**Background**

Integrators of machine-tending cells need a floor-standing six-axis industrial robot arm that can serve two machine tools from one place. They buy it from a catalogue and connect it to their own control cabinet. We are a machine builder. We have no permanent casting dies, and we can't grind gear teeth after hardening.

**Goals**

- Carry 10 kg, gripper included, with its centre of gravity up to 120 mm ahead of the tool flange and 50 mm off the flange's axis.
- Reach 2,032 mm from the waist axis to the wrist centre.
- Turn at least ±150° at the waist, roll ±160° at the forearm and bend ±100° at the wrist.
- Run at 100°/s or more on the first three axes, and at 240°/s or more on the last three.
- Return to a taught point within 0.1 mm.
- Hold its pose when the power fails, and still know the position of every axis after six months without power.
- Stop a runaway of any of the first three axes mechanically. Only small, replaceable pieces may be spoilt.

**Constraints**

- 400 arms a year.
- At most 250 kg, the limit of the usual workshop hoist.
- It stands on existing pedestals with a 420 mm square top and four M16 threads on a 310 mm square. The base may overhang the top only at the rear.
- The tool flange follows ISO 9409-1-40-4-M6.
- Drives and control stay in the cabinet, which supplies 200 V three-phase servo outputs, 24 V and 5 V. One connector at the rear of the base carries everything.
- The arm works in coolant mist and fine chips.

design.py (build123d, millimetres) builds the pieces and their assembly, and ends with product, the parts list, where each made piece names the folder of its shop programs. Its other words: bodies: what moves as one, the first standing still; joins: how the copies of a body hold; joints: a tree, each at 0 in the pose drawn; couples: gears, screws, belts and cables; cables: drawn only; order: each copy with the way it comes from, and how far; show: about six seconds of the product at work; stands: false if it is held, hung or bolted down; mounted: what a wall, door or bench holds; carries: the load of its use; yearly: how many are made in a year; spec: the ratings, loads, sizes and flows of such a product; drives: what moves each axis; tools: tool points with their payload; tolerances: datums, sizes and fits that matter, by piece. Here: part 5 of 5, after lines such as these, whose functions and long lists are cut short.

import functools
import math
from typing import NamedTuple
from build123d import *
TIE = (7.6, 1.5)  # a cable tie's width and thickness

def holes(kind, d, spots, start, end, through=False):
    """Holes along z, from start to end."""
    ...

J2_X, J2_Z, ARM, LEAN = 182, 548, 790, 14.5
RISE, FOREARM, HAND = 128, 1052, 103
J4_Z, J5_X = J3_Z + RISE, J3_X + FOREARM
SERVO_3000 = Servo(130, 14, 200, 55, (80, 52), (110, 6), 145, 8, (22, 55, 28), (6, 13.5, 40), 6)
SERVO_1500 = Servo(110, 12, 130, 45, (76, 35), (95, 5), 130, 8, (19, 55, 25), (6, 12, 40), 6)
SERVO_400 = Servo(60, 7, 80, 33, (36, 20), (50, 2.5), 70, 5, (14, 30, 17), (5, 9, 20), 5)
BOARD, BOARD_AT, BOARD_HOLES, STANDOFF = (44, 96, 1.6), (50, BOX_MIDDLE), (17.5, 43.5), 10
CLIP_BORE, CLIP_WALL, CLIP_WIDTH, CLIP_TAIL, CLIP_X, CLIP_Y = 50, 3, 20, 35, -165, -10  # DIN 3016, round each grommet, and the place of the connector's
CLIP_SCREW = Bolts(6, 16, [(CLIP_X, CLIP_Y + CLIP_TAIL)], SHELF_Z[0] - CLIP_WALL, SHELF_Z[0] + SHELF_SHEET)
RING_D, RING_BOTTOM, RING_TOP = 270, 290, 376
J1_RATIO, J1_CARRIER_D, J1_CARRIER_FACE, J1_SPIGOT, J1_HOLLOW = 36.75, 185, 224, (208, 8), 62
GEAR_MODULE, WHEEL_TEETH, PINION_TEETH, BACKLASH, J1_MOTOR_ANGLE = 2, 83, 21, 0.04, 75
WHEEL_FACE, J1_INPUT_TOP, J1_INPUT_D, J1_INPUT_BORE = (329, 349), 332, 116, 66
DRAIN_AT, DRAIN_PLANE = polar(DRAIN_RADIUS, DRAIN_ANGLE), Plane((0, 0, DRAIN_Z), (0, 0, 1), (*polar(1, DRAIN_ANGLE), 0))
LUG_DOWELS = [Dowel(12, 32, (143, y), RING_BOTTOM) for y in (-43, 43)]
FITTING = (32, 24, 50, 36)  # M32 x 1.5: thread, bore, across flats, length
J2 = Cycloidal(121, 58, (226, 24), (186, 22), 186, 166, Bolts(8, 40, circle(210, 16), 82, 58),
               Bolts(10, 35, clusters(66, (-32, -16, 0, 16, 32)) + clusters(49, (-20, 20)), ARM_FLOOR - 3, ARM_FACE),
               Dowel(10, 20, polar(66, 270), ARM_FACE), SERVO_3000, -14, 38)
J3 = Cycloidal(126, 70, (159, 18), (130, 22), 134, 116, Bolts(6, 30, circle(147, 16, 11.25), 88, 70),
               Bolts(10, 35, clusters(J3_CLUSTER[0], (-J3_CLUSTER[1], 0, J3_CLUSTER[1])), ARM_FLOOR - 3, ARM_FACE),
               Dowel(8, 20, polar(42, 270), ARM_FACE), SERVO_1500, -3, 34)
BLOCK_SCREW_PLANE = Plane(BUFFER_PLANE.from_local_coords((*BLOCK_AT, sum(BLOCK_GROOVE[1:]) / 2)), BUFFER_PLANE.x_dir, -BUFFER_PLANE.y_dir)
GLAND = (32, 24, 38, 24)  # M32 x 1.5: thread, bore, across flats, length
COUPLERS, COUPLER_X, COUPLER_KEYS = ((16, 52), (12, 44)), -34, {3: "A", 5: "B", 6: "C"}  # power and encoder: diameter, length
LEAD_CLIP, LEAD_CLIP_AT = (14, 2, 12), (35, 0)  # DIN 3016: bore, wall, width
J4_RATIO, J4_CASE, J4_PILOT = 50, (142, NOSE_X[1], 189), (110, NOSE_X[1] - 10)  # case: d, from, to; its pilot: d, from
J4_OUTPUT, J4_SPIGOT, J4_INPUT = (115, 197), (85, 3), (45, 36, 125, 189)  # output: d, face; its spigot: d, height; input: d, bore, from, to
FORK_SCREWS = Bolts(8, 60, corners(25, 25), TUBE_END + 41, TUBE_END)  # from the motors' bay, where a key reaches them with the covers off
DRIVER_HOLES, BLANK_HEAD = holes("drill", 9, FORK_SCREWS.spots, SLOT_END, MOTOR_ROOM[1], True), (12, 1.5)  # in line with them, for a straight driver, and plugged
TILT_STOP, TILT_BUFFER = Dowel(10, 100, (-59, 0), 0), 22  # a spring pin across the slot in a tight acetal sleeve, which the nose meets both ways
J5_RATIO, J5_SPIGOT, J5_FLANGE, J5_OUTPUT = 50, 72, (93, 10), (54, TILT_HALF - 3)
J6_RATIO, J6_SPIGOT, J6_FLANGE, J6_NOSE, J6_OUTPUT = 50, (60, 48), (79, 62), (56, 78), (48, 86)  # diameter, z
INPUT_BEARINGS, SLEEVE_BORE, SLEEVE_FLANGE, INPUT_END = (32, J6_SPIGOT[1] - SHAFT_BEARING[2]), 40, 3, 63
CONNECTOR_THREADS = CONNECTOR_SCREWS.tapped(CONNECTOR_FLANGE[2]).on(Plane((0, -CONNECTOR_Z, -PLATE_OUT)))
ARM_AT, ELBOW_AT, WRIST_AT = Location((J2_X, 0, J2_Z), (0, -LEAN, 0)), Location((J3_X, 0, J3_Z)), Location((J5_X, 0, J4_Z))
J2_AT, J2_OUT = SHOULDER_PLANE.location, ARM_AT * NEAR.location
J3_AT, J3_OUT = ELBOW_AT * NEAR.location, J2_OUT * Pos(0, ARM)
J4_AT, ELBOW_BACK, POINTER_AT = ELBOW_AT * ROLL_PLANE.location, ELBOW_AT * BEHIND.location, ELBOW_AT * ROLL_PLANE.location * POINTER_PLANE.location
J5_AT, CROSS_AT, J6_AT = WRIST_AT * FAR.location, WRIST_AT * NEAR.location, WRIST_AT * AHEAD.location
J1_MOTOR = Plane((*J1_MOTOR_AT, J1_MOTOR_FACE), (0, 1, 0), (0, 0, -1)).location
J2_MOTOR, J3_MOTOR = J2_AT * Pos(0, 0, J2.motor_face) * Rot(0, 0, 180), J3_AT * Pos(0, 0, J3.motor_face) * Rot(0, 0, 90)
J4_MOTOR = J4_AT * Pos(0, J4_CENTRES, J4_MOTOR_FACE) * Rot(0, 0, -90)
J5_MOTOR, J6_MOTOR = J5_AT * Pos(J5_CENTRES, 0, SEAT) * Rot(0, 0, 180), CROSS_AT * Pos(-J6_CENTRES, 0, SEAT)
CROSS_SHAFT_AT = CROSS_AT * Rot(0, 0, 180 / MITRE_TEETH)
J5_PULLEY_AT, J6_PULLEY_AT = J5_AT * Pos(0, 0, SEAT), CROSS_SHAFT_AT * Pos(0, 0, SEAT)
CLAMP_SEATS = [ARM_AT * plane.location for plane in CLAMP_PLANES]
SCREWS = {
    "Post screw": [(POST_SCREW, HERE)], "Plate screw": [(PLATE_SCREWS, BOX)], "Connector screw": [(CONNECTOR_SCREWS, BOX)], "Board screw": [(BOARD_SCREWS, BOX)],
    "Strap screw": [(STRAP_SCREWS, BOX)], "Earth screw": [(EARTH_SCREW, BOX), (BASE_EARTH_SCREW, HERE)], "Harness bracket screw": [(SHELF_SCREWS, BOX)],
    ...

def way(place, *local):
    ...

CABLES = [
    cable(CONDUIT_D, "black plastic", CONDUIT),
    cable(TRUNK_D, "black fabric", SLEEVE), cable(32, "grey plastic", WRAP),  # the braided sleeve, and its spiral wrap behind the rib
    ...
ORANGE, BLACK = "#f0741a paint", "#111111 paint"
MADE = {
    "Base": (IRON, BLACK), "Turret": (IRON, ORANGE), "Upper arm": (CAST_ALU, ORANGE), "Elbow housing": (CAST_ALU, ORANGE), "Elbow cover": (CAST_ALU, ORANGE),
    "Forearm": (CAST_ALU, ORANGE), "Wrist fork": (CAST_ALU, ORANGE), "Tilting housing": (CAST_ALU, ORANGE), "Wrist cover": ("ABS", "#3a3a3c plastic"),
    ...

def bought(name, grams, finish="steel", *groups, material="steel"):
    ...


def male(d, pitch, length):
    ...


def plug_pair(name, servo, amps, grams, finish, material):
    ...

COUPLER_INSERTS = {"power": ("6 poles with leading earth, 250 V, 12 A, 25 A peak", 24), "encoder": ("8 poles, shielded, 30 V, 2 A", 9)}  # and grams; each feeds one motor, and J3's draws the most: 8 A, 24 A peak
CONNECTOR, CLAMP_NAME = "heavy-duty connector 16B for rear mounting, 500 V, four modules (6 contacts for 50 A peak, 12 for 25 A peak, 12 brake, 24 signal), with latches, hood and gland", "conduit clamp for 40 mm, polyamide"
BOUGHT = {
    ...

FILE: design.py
    "J5 stop pin": bought(f"slotted spring pin ISO 8752 {TILT_STOP.d} x {TILT_STOP.length}", 37, "blackened steel", material="spring steel"),
    "Connector housing": bought(CONNECTOR, 420, "#8b8d88 paint", CONNECTOR_THREADS, material="aluminium"), "Connector hood": bought(CONNECTOR, 520, "#8b8d88 paint", material="aluminium"), "Connector latch": bought(CONNECTOR, 40, "zinc steel"),
    **plug_pair("Main", SERVO_3000, 50, (110, 35), "nickel", "zinc"), **plug_pair("J3", SERVO_1500, 25, (60, 30), "nickel", "zinc"), **plug_pair("Small", SERVO_400, 10, (4, 4), "black plastic", "PA6"),
    "Conduit fitting": {**bought("divisible conduit fitting M32 for 40 mm two-part corrugated conduit, with slit strain-relief insert", 40, "black plastic", material="PA6"), **male(FITTING[0], 1.5, 12)},
    "Cable gland": {**bought("divisible cable gland M32, slit two-hole insert", 22, "black plastic", material="PA6"), **male(GLAND[0], 1.5, 12)},
    "Lock nut": bought("divisible gland lock nut M32 x 1.5", 6, "black plastic", holes("tap", FITTING[0], [(0, 0)], 0, 7), material="PA6"),
    "Clamp foot": bought(CLAMP_NAME + ", foot", 45, "black plastic", material="PA6"), "Clamp cap": bought(CLAMP_NAME + ", cap", 35, "black plastic", material="PA6"),
    "Standoff": {"bought": f"STANDOFF M3x{STANDOFF}"}, "Earth terminal": bought("ring terminal M5, 4 mm2", 2, "tin", material="copper"),
    "Harness clip": bought(f"cushioned clip DIN 3016, {CLIP_BORE} x {CLIP_WIDTH}, black zinc", 38, "blackened steel"), "Clip nut": {"bought": f"ISO7040 M{CLIP_SCREW.m}"},
    "Lead clip": bought(f"cushioned clip DIN 3016, {LEAD_CLIP[0]} x {LEAD_CLIP[2]}", 6, "zinc steel"),
    **{f"J{axis} {kind} coupler": bought(f"in-line {kind} plug and socket, {insert}, key {key}", grams, "black plastic", material="PA6")
       for axis, key in COUPLER_KEYS.items() for kind, (insert, grams) in COUPLER_INSERTS.items()},
    **{f"{kind.title()} coupler tie": bought(f"cable tie {TIE[0]} x {length}", length / 115, "black plastic", material="PA6") for kind, length in zip(COUPLER_INSERTS, (200, 150))},
    "Motor tie": bought(f"heat-stabilised cable tie {TIE[0]} x 610", 6.5, "black plastic", material="PA6"),
    "Blanking plug": bought(f"push-in blanking plug for a {DRIVER_HOLES.d} mm hole", 0.5, "black plastic", material="LDPE"),
    "Cell": bought("lithium cell ER26500, 3.6 V, 8.5 Ah, with fuse, leads and JST XH plug", 55, "#1668b8 plastic"),
    **{name: {"bought": "{0.norm} M{0.m}x{0.length}".format(sets[0][0]), "finish": "blackened steel"} for name, sets in SCREWS.items()},
}
for name in ("Arm screw", "Forearm screw", "Sight plug", "Gauge plug", "Inspection plug", "Level plug"):  # painted over after assembly
    BOUGHT[name]["finish"] = ORANGE


def each(*names):
    """Copies by name: "Plate" is Plate-1, and a screw's name all of them; ("Plate", 2, 3) picks copies, or sets of screws."""
    out = []
    for name, *picks in (n if isinstance(n, tuple) else (n,) for n in names):
        if name in SCREWS:
            sets = [k + 1 for k, (group, _) in enumerate(SCREWS[name]) for _ in group.spots]
            picks = [n + 1 for n, k in enumerate(sets) if k in picks or not picks]
        out += [name] if name[0] == "@" else [f"{name}-{n}" for n in picks or [1]]
    return out


def housing(name, n=1):
    return [(f"{name} {part}", n) for part in ("stator", "brake", "encoder")]


def belt_end(n):
    return ("Pulley flange", n), ("Pulley screw", n)


def couplers(*kinds):
    """From the shelf upward."""
    return [f"J{axis} {kind} coupler" for kind in kinds for axis in (5, 6, 3)]


BODIES = {
    "base": each("Base"),
    "turret": each("Turret", "J1 case", ("J1 main bearing", 1, 2), "J1 case screw", "J1 case O-ring", "Gear bearing outer", "Waist seal", "Stop lug", "Lug screw", ("Lug dowel", 1, 2),
                   "Waist cap", "Waist bush", "Waist cap screw", ("Harness clip", 2), ("Harness grommet", 2), "Rib clip screw, thread lock", "Motor tie", "Level plug",
                   *housing("Main motor"), *housing("Main motor", 2), ("Main motor O-ring", 1, 2), ("Main power plug", 1, 2), ("Main encoder plug", 1, 2), ("Motor screw", 1, 2),
                   ("Grease plug", 1, 2), ("Sealing ring", 1, 2, 3), "Conduit bracket", "Bracket screw", "Conduit fitting", "Lock nut", "J2 case", ("J2 main bearing", 1, 2), "J2 case screw", "J2 case O-ring"),
    "J1 input": each("J1 input sleeve", "Centre gear", "Centre gear screw", "Gear bearing inner"),
    "J1 rotor": each("Main motor rotor", "J1 pinion", "Pinion washer", "Pinion screw"),
    "J2 rotor": each(("Main motor rotor", 2), "J2 input gear", ("Input gear screw", 1)),
    "upper arm": each("Upper arm", "J2 carrier", "J3 carrier", ("Hub O-ring", 1, 2), ("Dowel 10", 2), "Dowel 8", "Arm screw", ("Grease plug", 3, 4), ("Sealing ring", 4, 5),
                      "Stop dog", "J2 buffer", "Dog screw", ("Hub washer", 1, 2, 3), ("Clamp foot", 1, 2), ("Clamp cap", 1, 2), "Clamp screw"),
    "elbow": each("Elbow housing", "Elbow gasket", "Elbow cover", "Elbow cover screw", "J3 case", ("J3 main bearing", 1, 2), "J3 case screw", "J3 case O-ring", *housing("J3 motor"), "J3 motor O-ring",
                  ("Motor screw", 3), "J3 power plug", "J3 encoder plug", "Stop block", ("J3 buffer", 1, 2), "Buffer screw", ("Conduit fitting", 2), "Cable gland", ("Grease plug", 5), ("Sealing ring", 6), "Inspection plug", "Sight plug",
                  *housing("J4 motor"), "Small power plug", "Small encoder plug", "Motor plate", ("Small motor screw", 1), ("Motor plate screw", 1), "J4 belt", "J4 case", "J4 case screw",
                  "J4 main bearing", "J4 input bearing outer", "Gauge plug",
                  "Lead shelf", "Shelf screw", "Lead clip", "Lead clip screw", *couplers(*COUPLER_INSERTS), "Power coupler tie", "Encoder coupler tie"),
    "J3 rotor": each("J3 motor rotor", "J3 input gear", ("Input gear screw", 2)),
    "J4 rotor": each("J4 motor rotor", "Small pulley", *belt_end(1)),
    "J4 input": each("J4 wave generator", ("J4 input bearing inner", 1, 2), "J4 pulley", "J4 pulley screw"),
    "forearm": each("Forearm", "J4 output", "J4 hub", "Hub screw", ("J4 input bearing outer", 2), "Zero pointer", "Pointer screw", "Roll tube", "Roll tube screw", ("Dowel 6", 1, 2), "Forearm screw", "Wrist fork", "Lead grommet",
                    "Fork screw", ("Blanking plug", 1, 2, 3, 4), "J5 stop pin", "J5 buffer",
                    *housing("Wrist motor"), *housing("Wrist motor", 2), ("Small power plug", 2, 3), ("Small encoder plug", 2, 3), ("Motor plate", 2, 3), ("Small motor screw", 2, 3), ("Motor plate screw", 2, 3),
                    "J5 belt", "J6 belt", "J5 case", "J5 input bearing outer", "J5 case screw", "Cheek bearing outer", "Bearing cap", "Bearing cap screw", ("Wrist gasket", 1, 2), ("Wrist cover", 1, 2), "Wrist cover screw"),
    "J5 rotor": each("Wrist motor rotor", ("Small pulley", 2), *belt_end(2)),
    "J5 input": each("J5 wave generator", "J5 input bearing inner", "J5 pilot bearing inner", "J5 pulley", *belt_end(5)),
    "J6 rotor": each(("Wrist motor rotor", 2), ("Small pulley", 3), *belt_end(3)),
    "wrist": each("Tilting housing", "J5 output", "J5 pilot bearing outer", "J5 output screw", "Dowel 4", "Trunnion", "Trunnion screw", "Cheek bearing inner", "Circlip", ("Shaft bearing outer", 1, 2, 3, 4),
                  "Input sleeve", "J6 case", "Nose cap", "Nose seal", "Nose screw", "Wrist plug", "J5 output O-ring", "Trunnion O-ring", ("J6 case O-ring", 1, 2), "Cross shaft seal"),
    "J6 cross shaft": each("Cross shaft", "Cross shaft key", ("Small pulley", 4), *belt_end(4), ("Shaft bearing inner", 1, 2), "Mitre gear", "Mitre pin"),
    "J6 input": each("Input shaft", "Input shaft key", ("Shaft bearing inner", 3, 4), ("Mitre gear", 2), ("Mitre pin", 2), "J6 wave generator", "Generator screw"),
    "flange": each("Tool flange", "J6 output", "Flange screw", ("Dowel 6", 3), "Output plug"),
}

UP, DOWN, FRONT, BACK, LEFT, RIGHT = [0, 0, 1], [0, 0, -1], [1, 0, 0], [-1, 0, 0], [0, 1, 0], [0, -1, 0]


def hinge(name, on, moves, place, axis, *limits):
    return {"name": name, "type": "hinge", "on": on, "moves": moves, "at": list(place.position), "axis": axis, **({"range": list(limits)} if limits else {})}


def spindle(name, on, place, axis):
    return hinge(name, on, name, place, axis)


def couple(follows, drive, follower, driver, **how):
    return {"follows": follows, "drive": drive, "between": each(follower, driver), **how}


def drive(joint, name, n, rated, peak, speed, **more):
    return {"joint": joint, "by": each((f"{name} stator", n), (f"{name} rotor", n)), "rated": rated, "peak": peak, "speed": speed, "brake": True, **more}


def put(side, travel, *names):
    return {"put": each(*names), "from": list(side), "travel": travel}


def tied(*names):
    return {"put": each(*names), "in_place": "tied"}


def first(*names):
    return {"put": each(*names)}


def group(name, *steps):
    return {"group": name, "steps": list(steps)}


def whole(name, n=1):
    return first(*housing(name, n), (f"{name} rotor", n))


def both(name, n=1):
    return (f"{name} inner", n), (f"{name} outer", n)


def belt_drive(n, name, copy, out, *more):
    """A motor on its plate, with its pulley; out is the way that its shaft points."""
    return group(f"J{n + 3} motor", whole(name, copy), put(out, 50, ("Motor plate", n)), put([-v for v in out], 140, ("Small motor screw", n)), put(out, 40, ("Small pulley", n)), *more)


def belt_on(name, out, *pulleys):
    """A belt slides on from the side, and the pulleys' outer flanges close it in."""
    return put(out, 30, name), put(out, 20, ("Pulley flange", *pulleys)), put(out, 30, ("Pulley screw", *pulleys))


def solid_reducer(name, dowel_copy):
    return group(f"{name} reducer", first(f"{name} case", f"{name} carrier", f"{name} input gear", (f"{name} main bearing", 1, 2)),
                 put(LEFT, 90, f"{name} case O-ring"), put(RIGHT, 30, dowel_copy))


ORDER = [
    first("Base"), put(DOWN, 220, ("Earth terminal", 2)), put(DOWN, 220, ("Earth screw", 2)),
    group("J1 drive", first("J1 case", "J1 carrier", "J1 input sleeve", ("J1 main bearing", 1, 2)), put(UP, 60, "J1 case O-ring"), put(UP, 30, "Centre gear"), put(UP, 50, "Centre gear screw"),
          put(UP, 30, *both("Gear bearing")), put(DOWN, 20, "Waist tube O-ring"), put(DOWN, 180, "Waist tube"), put(DOWN, 30, "Waist tube screw"), put(DOWN, 30, "Dowel 10"), put(DOWN, 20, "Port O-ring")),
    group("turret", first("Turret"), put(DOWN, 100, "Waist seal"), put(DOWN, 120, "@J1 drive"), put(DOWN, 90, "J1 case screw"),
          put(DOWN, 40, ("Lug dowel", 1, 2)), put(DOWN, 40, "Stop lug"), put(DOWN, 60, "Lug screw"), put(RIGHT, 30, "Level plug")),
    put(UP, 60, "@turret"), put(DOWN, 260, "J1 carrier screw"), put(DRAIN_PLANE.z_dir, 40, "Port plug"),
    group("stop post", first("Stop post"), put(UP, 70, "Post buffer")), put(UP, 60, "@stop post"), put(UP, 120, "Post screw"),
    group("harness hanger", first("Harness hanger"), put(LEFT, 20, ("Harness clip", 3)), put(DOWN, 30, ("Harness grommet", 3)), put(LEFT, 70, ("Clip screw", 2)), put(RIGHT, 80, ("Clip nut", 2))),
    put(DOWN, 220, "@harness hanger"), put(DOWN, 230, "Hanger screw, thread lock"),
    group("waist cap", first("Waist cap"), put(DOWN, 30, "Waist bush")), {"put": ["@waist cap"], "path": [[0, 0, 5], [0, 220, 0]]}, put(UP, 300, "Waist cap screw"),
    group("head clip", first(("Harness clip", 2)), put(UP, 30, ("Harness grommet", 2))), put(LEFT, 220, "@head clip"), put(LEFT, 220, "Rib clip screw, thread lock"),
    group("J1 motor", whole("Main motor"), put(DOWN, 70, "Main motor O-ring"), put(DOWN, 60, "J1 pinion"), put(DOWN, 20, "Pinion washer"), put(DOWN, 30, "Pinion screw")),
    put(UP, 300, "@J1 motor"), put(UP, 330, ("Motor screw", 1)), put(UP, 30, ("Sealing ring", 1, 2, 3)), put(UP, 40, ("Grease plug", 1, 2)),
    solid_reducer("J2", ("Dowel 10", 2)), put(RIGHT, 160, "@J2 reducer"), put(RIGHT, 110, "J2 case screw"),
    group("J2 motor", whole("Main motor", 2), put(RIGHT, 70, ("Main motor O-ring", 2))), put(LEFT, 230, "@J2 motor"), put(LEFT, 340, ("Motor screw", 2)), put(RIGHT, 120, ("Input gear screw", 1)),
    group("upper arm", first("Upper arm"), put(LEFT, 90, "Stop dog"), put(RIGHT, 40, "Dog screw"), put(LEFT, 60, "J2 buffer"), put(LEFT, 20, ("Hub O-ring", 1, 2))),
    put(RIGHT, 60, "@upper arm"), put(RIGHT, 110, ("Arm screw", 1)),
    group("J4 reducer", first("J4 case", "J4 output", "J4 wave generator", "J4 main bearing", *both("J4 input bearing"), *both("J4 input bearing", 2)),
          put(BACK, 20, "J4 pulley"), put(BACK, 60, "J4 pulley screw")),
    belt_drive(1, "J4 motor", 1, FRONT, *belt_on("J4 belt", FRONT, 1)), solid_reducer("J3", "Dowel 8"), group("J3 motor", whole("J3 motor"), put(RIGHT, 70, "J3 motor O-ring")),
    group("lead shelf", first("Lead shelf"), put(UP, 20, "Lead clip"), put(UP, 30, "Lead clip screw")),
    group("elbow", first("Elbow housing"), put(FRONT, 80, "@J4 reducer"), put(FRONT, 80, "J4 case screw"),
          put(FRONT, 50, "J4 hub"), put(FRONT, 80, "Hub screw"), put(FRONT, 150, "Roll tube"), put(FRONT, 50, "Roll tube screw"), put(FRONT, 30, "Dowel 6"),
          put(BACK, 200, "@J4 motor"), put(BACK, 180, ("Motor plate screw", 1)), put(FRONT, 40, "Sight plug"), put(LEFT, 40, "Gauge plug"),
          put(RIGHT, 130, "@J3 reducer"), put(RIGHT, 70, "J3 case screw"), put(LEFT, 140, "@J3 motor"), put(LEFT, 240, ("Motor screw", 3)), put(RIGHT, 110, ("Input gear screw", 2)),
          put(RIGHT, 70, "Stop block"), put(BLOCK_SCREW_PLANE.z_dir, 50, "Buffer screw"), put(RIGHT, 70, "J3 buffer"), put(RIGHT, 50, ("J3 buffer", 2)),
          put(RIGHT, 80, "Inspection plug"), put(BACK, 30, ("Sealing ring", 6)), put(BACK, 30, ("Grease plug", 5)),
          put(RIGHT, 80, ("Conduit fitting", 2)), put(LEFT, 40, "Cable gland"), put(BACK, 130, "@lead shelf"), put(BACK, 30, "Shelf screw")),
    put(LEFT, 80, "@elbow"), put(RIGHT, 70, ("Hub washer", 1, 2, 3)), put(RIGHT, 110, ("Arm screw", 2)), put(RIGHT, 80, ("Sealing ring", 4, 5)), put(RIGHT, 90, ("Grease plug", 3, 4)),
    put(FRONT, 40, "Forearm"), put(FRONT, 510, "Forearm screw"), put(RIGHT, 20, "Zero pointer"), put(RIGHT, 30, "Pointer screw"),
    group("fork", first("Wrist fork"), put(BACK, 30, ("Dowel 6", 2)), put(UP, 90, "J5 buffer"), put(RIGHT, 130, "J5 stop pin")),
    put(FRONT, 30, "@fork"), {"put": each("Fork screw"), "path": [[FORK_SCREWS.length + 2, 0, 0], [0, -110, 0]]}, put(FRONT, 230, ("Blanking plug", 1, 2, 3, 4)),
    {"put": each("Lead grommet"), "path": [[44, 0, 0], [0, -110, 0]]},
    group("cross shaft", first("Cross shaft"), put(LEFT, 40, *both("Shaft bearing"))),
    group("trunnion", first("Trunnion"), put(LEFT, 40, *both("Cheek bearing")), put(LEFT, 20, "Trunnion O-ring"), put(RIGHT, 60, "@cross shaft"), put(RIGHT, 50, "Cross shaft seal"),
          put(RIGHT, 50, *both("Shaft bearing", 2)), put(RIGHT, 40, "Circlip"), put(LEFT, 30, "Mitre gear"), put(way(CROSS_SHAFT_AT, 0, 1, 0), 60, "Mitre pin"), put(way(CROSS_SHAFT_AT, 1, 0, 0), 50, "Cross shaft key")),
    group("input shaft", first("Input shaft"), put(BACK, 40, *both("Shaft bearing", 3)), put(FRONT, 30, *both("Shaft bearing", 4)), put(LEFT, 20, "Input shaft key")),
    group("input sleeve", first("Input sleeve"), put(FRONT, 50, "@input shaft"), put(BACK, 30, ("Mitre gear", 2)), put(UP, 60, ("Mitre pin", 2))),
    group("tilting housing", first("Tilting housing"), put(LEFT, 20, "Dowel 4"), put(LEFT, 20, "J5 output O-ring")),
    group("J5 reducer", first("J5 case", "J5 output", "J5 wave generator", *both("J5 input bearing"), *both("J5 pilot bearing"))),
    group("J6 reducer", first("J6 case", "J6 output", "J6 wave generator"), put(BACK, 20, "J6 case O-ring"), put(FRONT, 40, ("J6 case O-ring", 2))),
    group("nose cap", first("Nose cap"), put(BACK, 30, "Nose seal")),
    belt_drive(2, "Wrist motor", 1, LEFT), belt_drive(3, "Wrist motor", 2, RIGHT),
    # J5's output screws draw the unit onto the dowel while its case is still free, so that its crossed roller takes none of that force
    put(FRONT, 130, "@tilting housing"), put(LEFT, 60, "@J5 reducer"), put(RIGHT, 130, "J5 output screw"), put(LEFT, 50, "J5 case screw"),
    put(RIGHT, 80, "@trunnion"), put(RIGHT, 70, "Trunnion screw"), put(RIGHT, 50, "Bearing cap"), put(RIGHT, 50, "Bearing cap screw"),
    put(FRONT, 80, "@input sleeve"), put(FRONT, 40, "@J6 reducer"), put(FRONT, 50, "Generator screw"), put(FRONT, 30, "Output plug"), put(FRONT, 40, "@nose cap"), put(FRONT, 60, "Nose screw"),
    put(FRONT, 30, ("Dowel 6", 3)), put(FRONT, 30, "Tool flange"), put(FRONT, 40, "Flange screw"), put(UP, 50, ("Wrist plug", 1)), put(DOWN, 50, ("Wrist plug", 2)),
    put(LEFT, 30, "J5 pulley"), put(RIGHT, 40, ("Small pulley", 4)),
    put(LEFT, 160, "@J5 motor"), put(LEFT, 60, ("Motor plate screw", 2)), put(RIGHT, 160, "@J6 motor"), put(RIGHT, 60, ("Motor plate screw", 3)),
    put(RIGHT, 70, ("Small power plug", 2), ("Small encoder plug", 2)), put(LEFT, 70, ("Small power plug", 3), ("Small encoder plug", 3)),
    *belt_on("J5 belt", LEFT, 2, 5), *belt_on("J6 belt", RIGHT, 3, 4),
    put(BACK, 60, "Small power plug", "Small encoder plug"), put(UP, 30, "J3 power plug", "J3 encoder plug"),
    *[put(BACK, 80, name) for name in couplers(*COUPLER_INSERTS)], tied("Power coupler tie", "Encoder coupler tie"),
    put(LEFT, 30, "Main power plug", ("Main encoder plug", 2)), put(UP, 30, "Main encoder plug"), put(BACK, 30, ("Main power plug", 2)), tied("Motor tie"),
    put(UP, 120, "Conduit bracket"), put(UP, 120, "Bracket screw"), put(FRONT, 30, "Conduit fitting"), put(BACK, 30, "Lock nut"),
    *[put(way(seat, 0, 0, 1), travel, (name, n)) for n, seat in enumerate(CLAMP_SEATS, 1) for name, travel in (("Clamp foot", 30), ("Clamp cap", 30), ("Clamp screw", 70))],
    group("harness bracket", first("Harness bracket"), put(DOWN, 20, "Harness clip"), put(FRONT, 30, "Harness grommet"), put(DOWN, 70, ("Clip screw", 1)), put(UP, 20, "Clip nut")),
    group("cell strap", first("Cell strap"), put(BACK, 40, "Cell pad")),
    group("connector plate", first("Connector plate"), put(BACK, 20, ("Standoff", 1, 2, 3, 4)), put(BACK, 30, "Connector housing", "Connector hood", ("Connector latch", 1, 2)),
          put(FRONT, 30, "Connector screw"), put(FRONT, 20, "Battery board"), put(FRONT, 30, "Board screw"), put(FRONT, 20, "Earth terminal"), put(FRONT, 30, ("Earth screw", 1)),
          put(FRONT, 30, ("Cell", 1)), put(FRONT, 30, ("Cell", 2)), put(FRONT, 40, "@cell strap"), put(FRONT, 50, "Strap screw"),
          put(FRONT, 40, "@harness bracket"), put(FRONT, 110, "Harness bracket screw")),
    put(BACK, 20, "Box gasket"), put(BACK, 120, "@connector plate"), put(BACK, 30, "Plate screw"),
    put(BACK, 30, "Elbow gasket"), put(BACK, 30, "Elbow cover"), put(BACK, 50, "Elbow cover screw"),
    put(RIGHT, 40, "Wrist gasket"), put(RIGHT, 40, "Wrist cover"), put(RIGHT, 50, ("Wrist cover screw", 1)),
    put(LEFT, 40, ("Wrist gasket", 2)), put(LEFT, 40, ("Wrist cover", 2)), put(LEFT, 50, ("Wrist cover screw", 2)),
]
# The dowels are m6 in H7 and are set with retaining compound, except J5's, which is pressed into a P7 hole; the buffers are stretched over their cores
PRESSED = [("Dowel 10", "J1 carrier"), (("Dowel 10", 2), "J2 carrier"), ("Dowel 8", "J3 carrier"), ("Dowel 6", "J4 hub"), (("Dowel 6", 2), "Wrist fork"), (("Dowel 6", 3), "J6 output"), ("Dowel 4", "Tilting housing"),
           ("Gear bearing inner", "Centre gear"), ("Waist seal", "Turret"), ("Waist bush", "Waist cap"), ("Nose seal", "Nose cap"), ("Cross shaft seal", "Trunnion"), ("Cheek bearing inner", "Trunnion"),
           *[(("Shaft bearing inner", n), "Cross shaft" if n < 3 else "Input shaft") for n in (1, 2, 3, 4)], *[(("Mitre pin", n), ("Mitre gear", n)) for n in (1, 2)],
           *[(("Standoff", n), "Connector plate") for n in (1, 2, 3, 4)], ("Post buffer", "Stop post"), ("J2 buffer", "Stop dog"), *[(("J3 buffer", n), "Stop block") for n in (1, 2)], ("Lead grommet", "Wrist fork"),
           *[(("Lug dowel", n), "Turret") for n in (1, 2)], ("J5 stop pin", "Wrist fork"), ("J5 buffer", "J5 stop pin"), *[(("Blanking plug", n), "Wrist fork") for n in (1, 2, 3, 4)]]
CLAMPED = [(("Harness clip", n), ("Harness grommet", n)) for n in (1, 2, 3)]
TIED = [("Motor tie", ("Main motor stator", 2)), *[(f"{kind.title()} coupler tie", held) for kind in COUPLER_INSERTS for held in ("Lead shelf", *couplers(kind))]]

product = {
    "name": "Six-axis industrial robot arm, 10 kg, 2032 mm",
    "yearly": 400,
    "pieces": {**{name: {"folder": name.lower().replace(" ", "_"), "material": material, "finish": finish} for name, (material, finish) in MADE.items()}, **BOUGHT},
    "bodies": BODIES,
    "joins": [[*each(a, b), how] for how, pairs in (("press", PRESSED), ("tie", TIED), ("glue", [("Cell pad", "Cell strap")]), ("clamp", CLAMPED)) for a, b in pairs],

    # The controller's limits. The buffers are met 3 degrees beyond them on J1 and J5, 11 and 14 on J2, and 2 and 8 on J3.
    # With its pin bent, J2 stands 18 and 21 degrees beyond, 10 short of the conduit's bracket; J3 stands 7 beyond its upper limit, and the arm would reach the conduit at 8.
    "joints": [
        hinge("J1", "base", "turret", Pos(0, 0, RING_BOTTOM), UP, -165, 165),
        hinge("J2", "turret", "upper arm", J2_AT, LEFT, LEAN - 65, LEAN + 140),
        hinge("J3", "upper arm", "elbow", J3_AT, LEFT, -LEAN - 150, 75 - LEAN),
        hinge("J4", "elbow", "forearm", J4_AT * Pos(0, 0, J4_OUTPUT[1]), FRONT, -180, 180),
        hinge("J5", "forearm", "wrist", WRIST_AT, LEFT, -115, 115),
        hinge("J6", "wrist", "flange", J6_AT * Pos(0, 0, J6_OUTPUT[1]), FRONT, -360, 360),
        spindle("J1 input", "turret", Pos(0, 0, J1_INPUT_TOP), UP), spindle("J1 rotor", "turret", J1_MOTOR, UP),
        spindle("J2 rotor", "turret", J2_MOTOR, LEFT), spindle("J3 rotor", "elbow", J3_MOTOR, LEFT),
        spindle("J4 input", "elbow", J4_AT * Pos(0, 0, J4_CASE[1]), FRONT), spindle("J4 rotor", "elbow", J4_MOTOR, FRONT),
        spindle("J5 input", "forearm", J5_PULLEY_AT, LEFT), spindle("J5 rotor", "forearm", J5_MOTOR, LEFT),
        spindle("J6 input", "wrist", J6_AT * Pos(0, 0, INPUT_BEARINGS[1]), FRONT), spindle("J6 cross shaft", "wrist", J6_PULLEY_AT, RIGHT), spindle("J6 rotor", "forearm", J6_MOTOR, RIGHT),
    ],
    "couples": [
        couple("J1 input", "J1", "J1 input sleeve", "J1 carrier", ratio=-J1_RATIO, unit=True),
        couple("J1 rotor", "J1 input", "J1 pinion", "Centre gear", ratio=-WHEEL_TEETH / PINION_TEETH),
        couple("J2 rotor", "J2", "J2 input gear", "J2 carrier", ratio=J2.ratio, unit=True),
        couple("J3 rotor", "J3", "J3 input gear", "J3 carrier", ratio=-J3.ratio, unit=True),
        couple("J4 input", "J4", "J4 wave generator", "J4 output", ratio=-J4_RATIO, unit=True),
        couple("J4 rotor", "J4 input", "Small pulley", "J4 pulley", belt="J4 belt-1"),
        couple("J5 input", "J5", "J5 wave generator", "J5 output", ratio=-J5_RATIO, unit=True),
        couple("J5 rotor", "J5 input", ("Small pulley", 2), "J5 pulley", belt="J5 belt-1"),
        couple("J6 input", "J6", "J6 wave generator", "J6 output", ratio=-J6_RATIO, unit=True),
        couple("J6 cross shaft", "J6 input", "Mitre gear", ("Mitre gear", 2), ratio=-1),
        couple("J6 rotor", "J6 cross shaft", ("Small pulley", 3), ("Small pulley", 4), belt="J6 belt-1"),
    ],
    # rated and peak: the lesser of motor x ratio x efficiency (0.8 cycloidal, 0.75 strain wave, 0.6 with J4's seals) and the reducer's own rating
    "drives": [drive("J1", "Main motor", 1, 980, 2450, 110), drive("J2", "Main motor", 2, 920, 2770, 146), drive("J3", "J3 motor", 1, 412, 1029, 134),
               drive("J4", "J4 motor", 1, 51, 150, 273), drive("J5", "Wrist motor", 1, 28, 73, 300), drive("J6", "Wrist motor", 2, 21, 44, 336, **{"with": "J5"})],
    "tools": [{"on": "Tool flange-1", "at": [J5_X + HAND, 0, J4_Z], "payload_kg": 10}],
    "cables": CABLES,
    "order": ORDER,
    "show": [{"move": {"J1": -50, "J2": 48, "J3": -12, "J5": 54}, "seconds": 1.2}, {"move": {"J2": 62, "J3": -12, "J5": 40, "J6": 90}, "seconds": 0.6},
             {"move": {"J2": 20, "J3": -10, "J5": 75}, "seconds": 0.7}, {"move": {"J1": 60, "J4": 150, "J5": -45, "J6": -200}, "seconds": 1.5},
             {"move": {"J2": 50, "J3": -42, "J4": 180, "J5": 8}, "seconds": 0.8}, {"move": {f"J{n}": 0 for n in range(1, 7)}, "seconds": 1.3}],
    "carries": [{"on": ["Tool flange-1"], "newtons": 100}],
    # the lug's two dowels share the blow, so both holes are round and their places are held close in both pieces
    "tolerances": {name: {"features": [{"at": [*pin.spot, pin.face + side * pin.length / 4], "size": "H7", "position": 0.02} for pin in LUG_DOWELS]} for name, side in (("Turret", 1), ("Stop lug", -1))},
    "stands": False,
    "mounted": ["Base-1"],
    "spec": {"grams": 208000, "size": [None, None, 1560], "volts": 200, "mates": [["Tool flange-1", "PCD 40"], ["Base-1", "holes 310"]]},
}
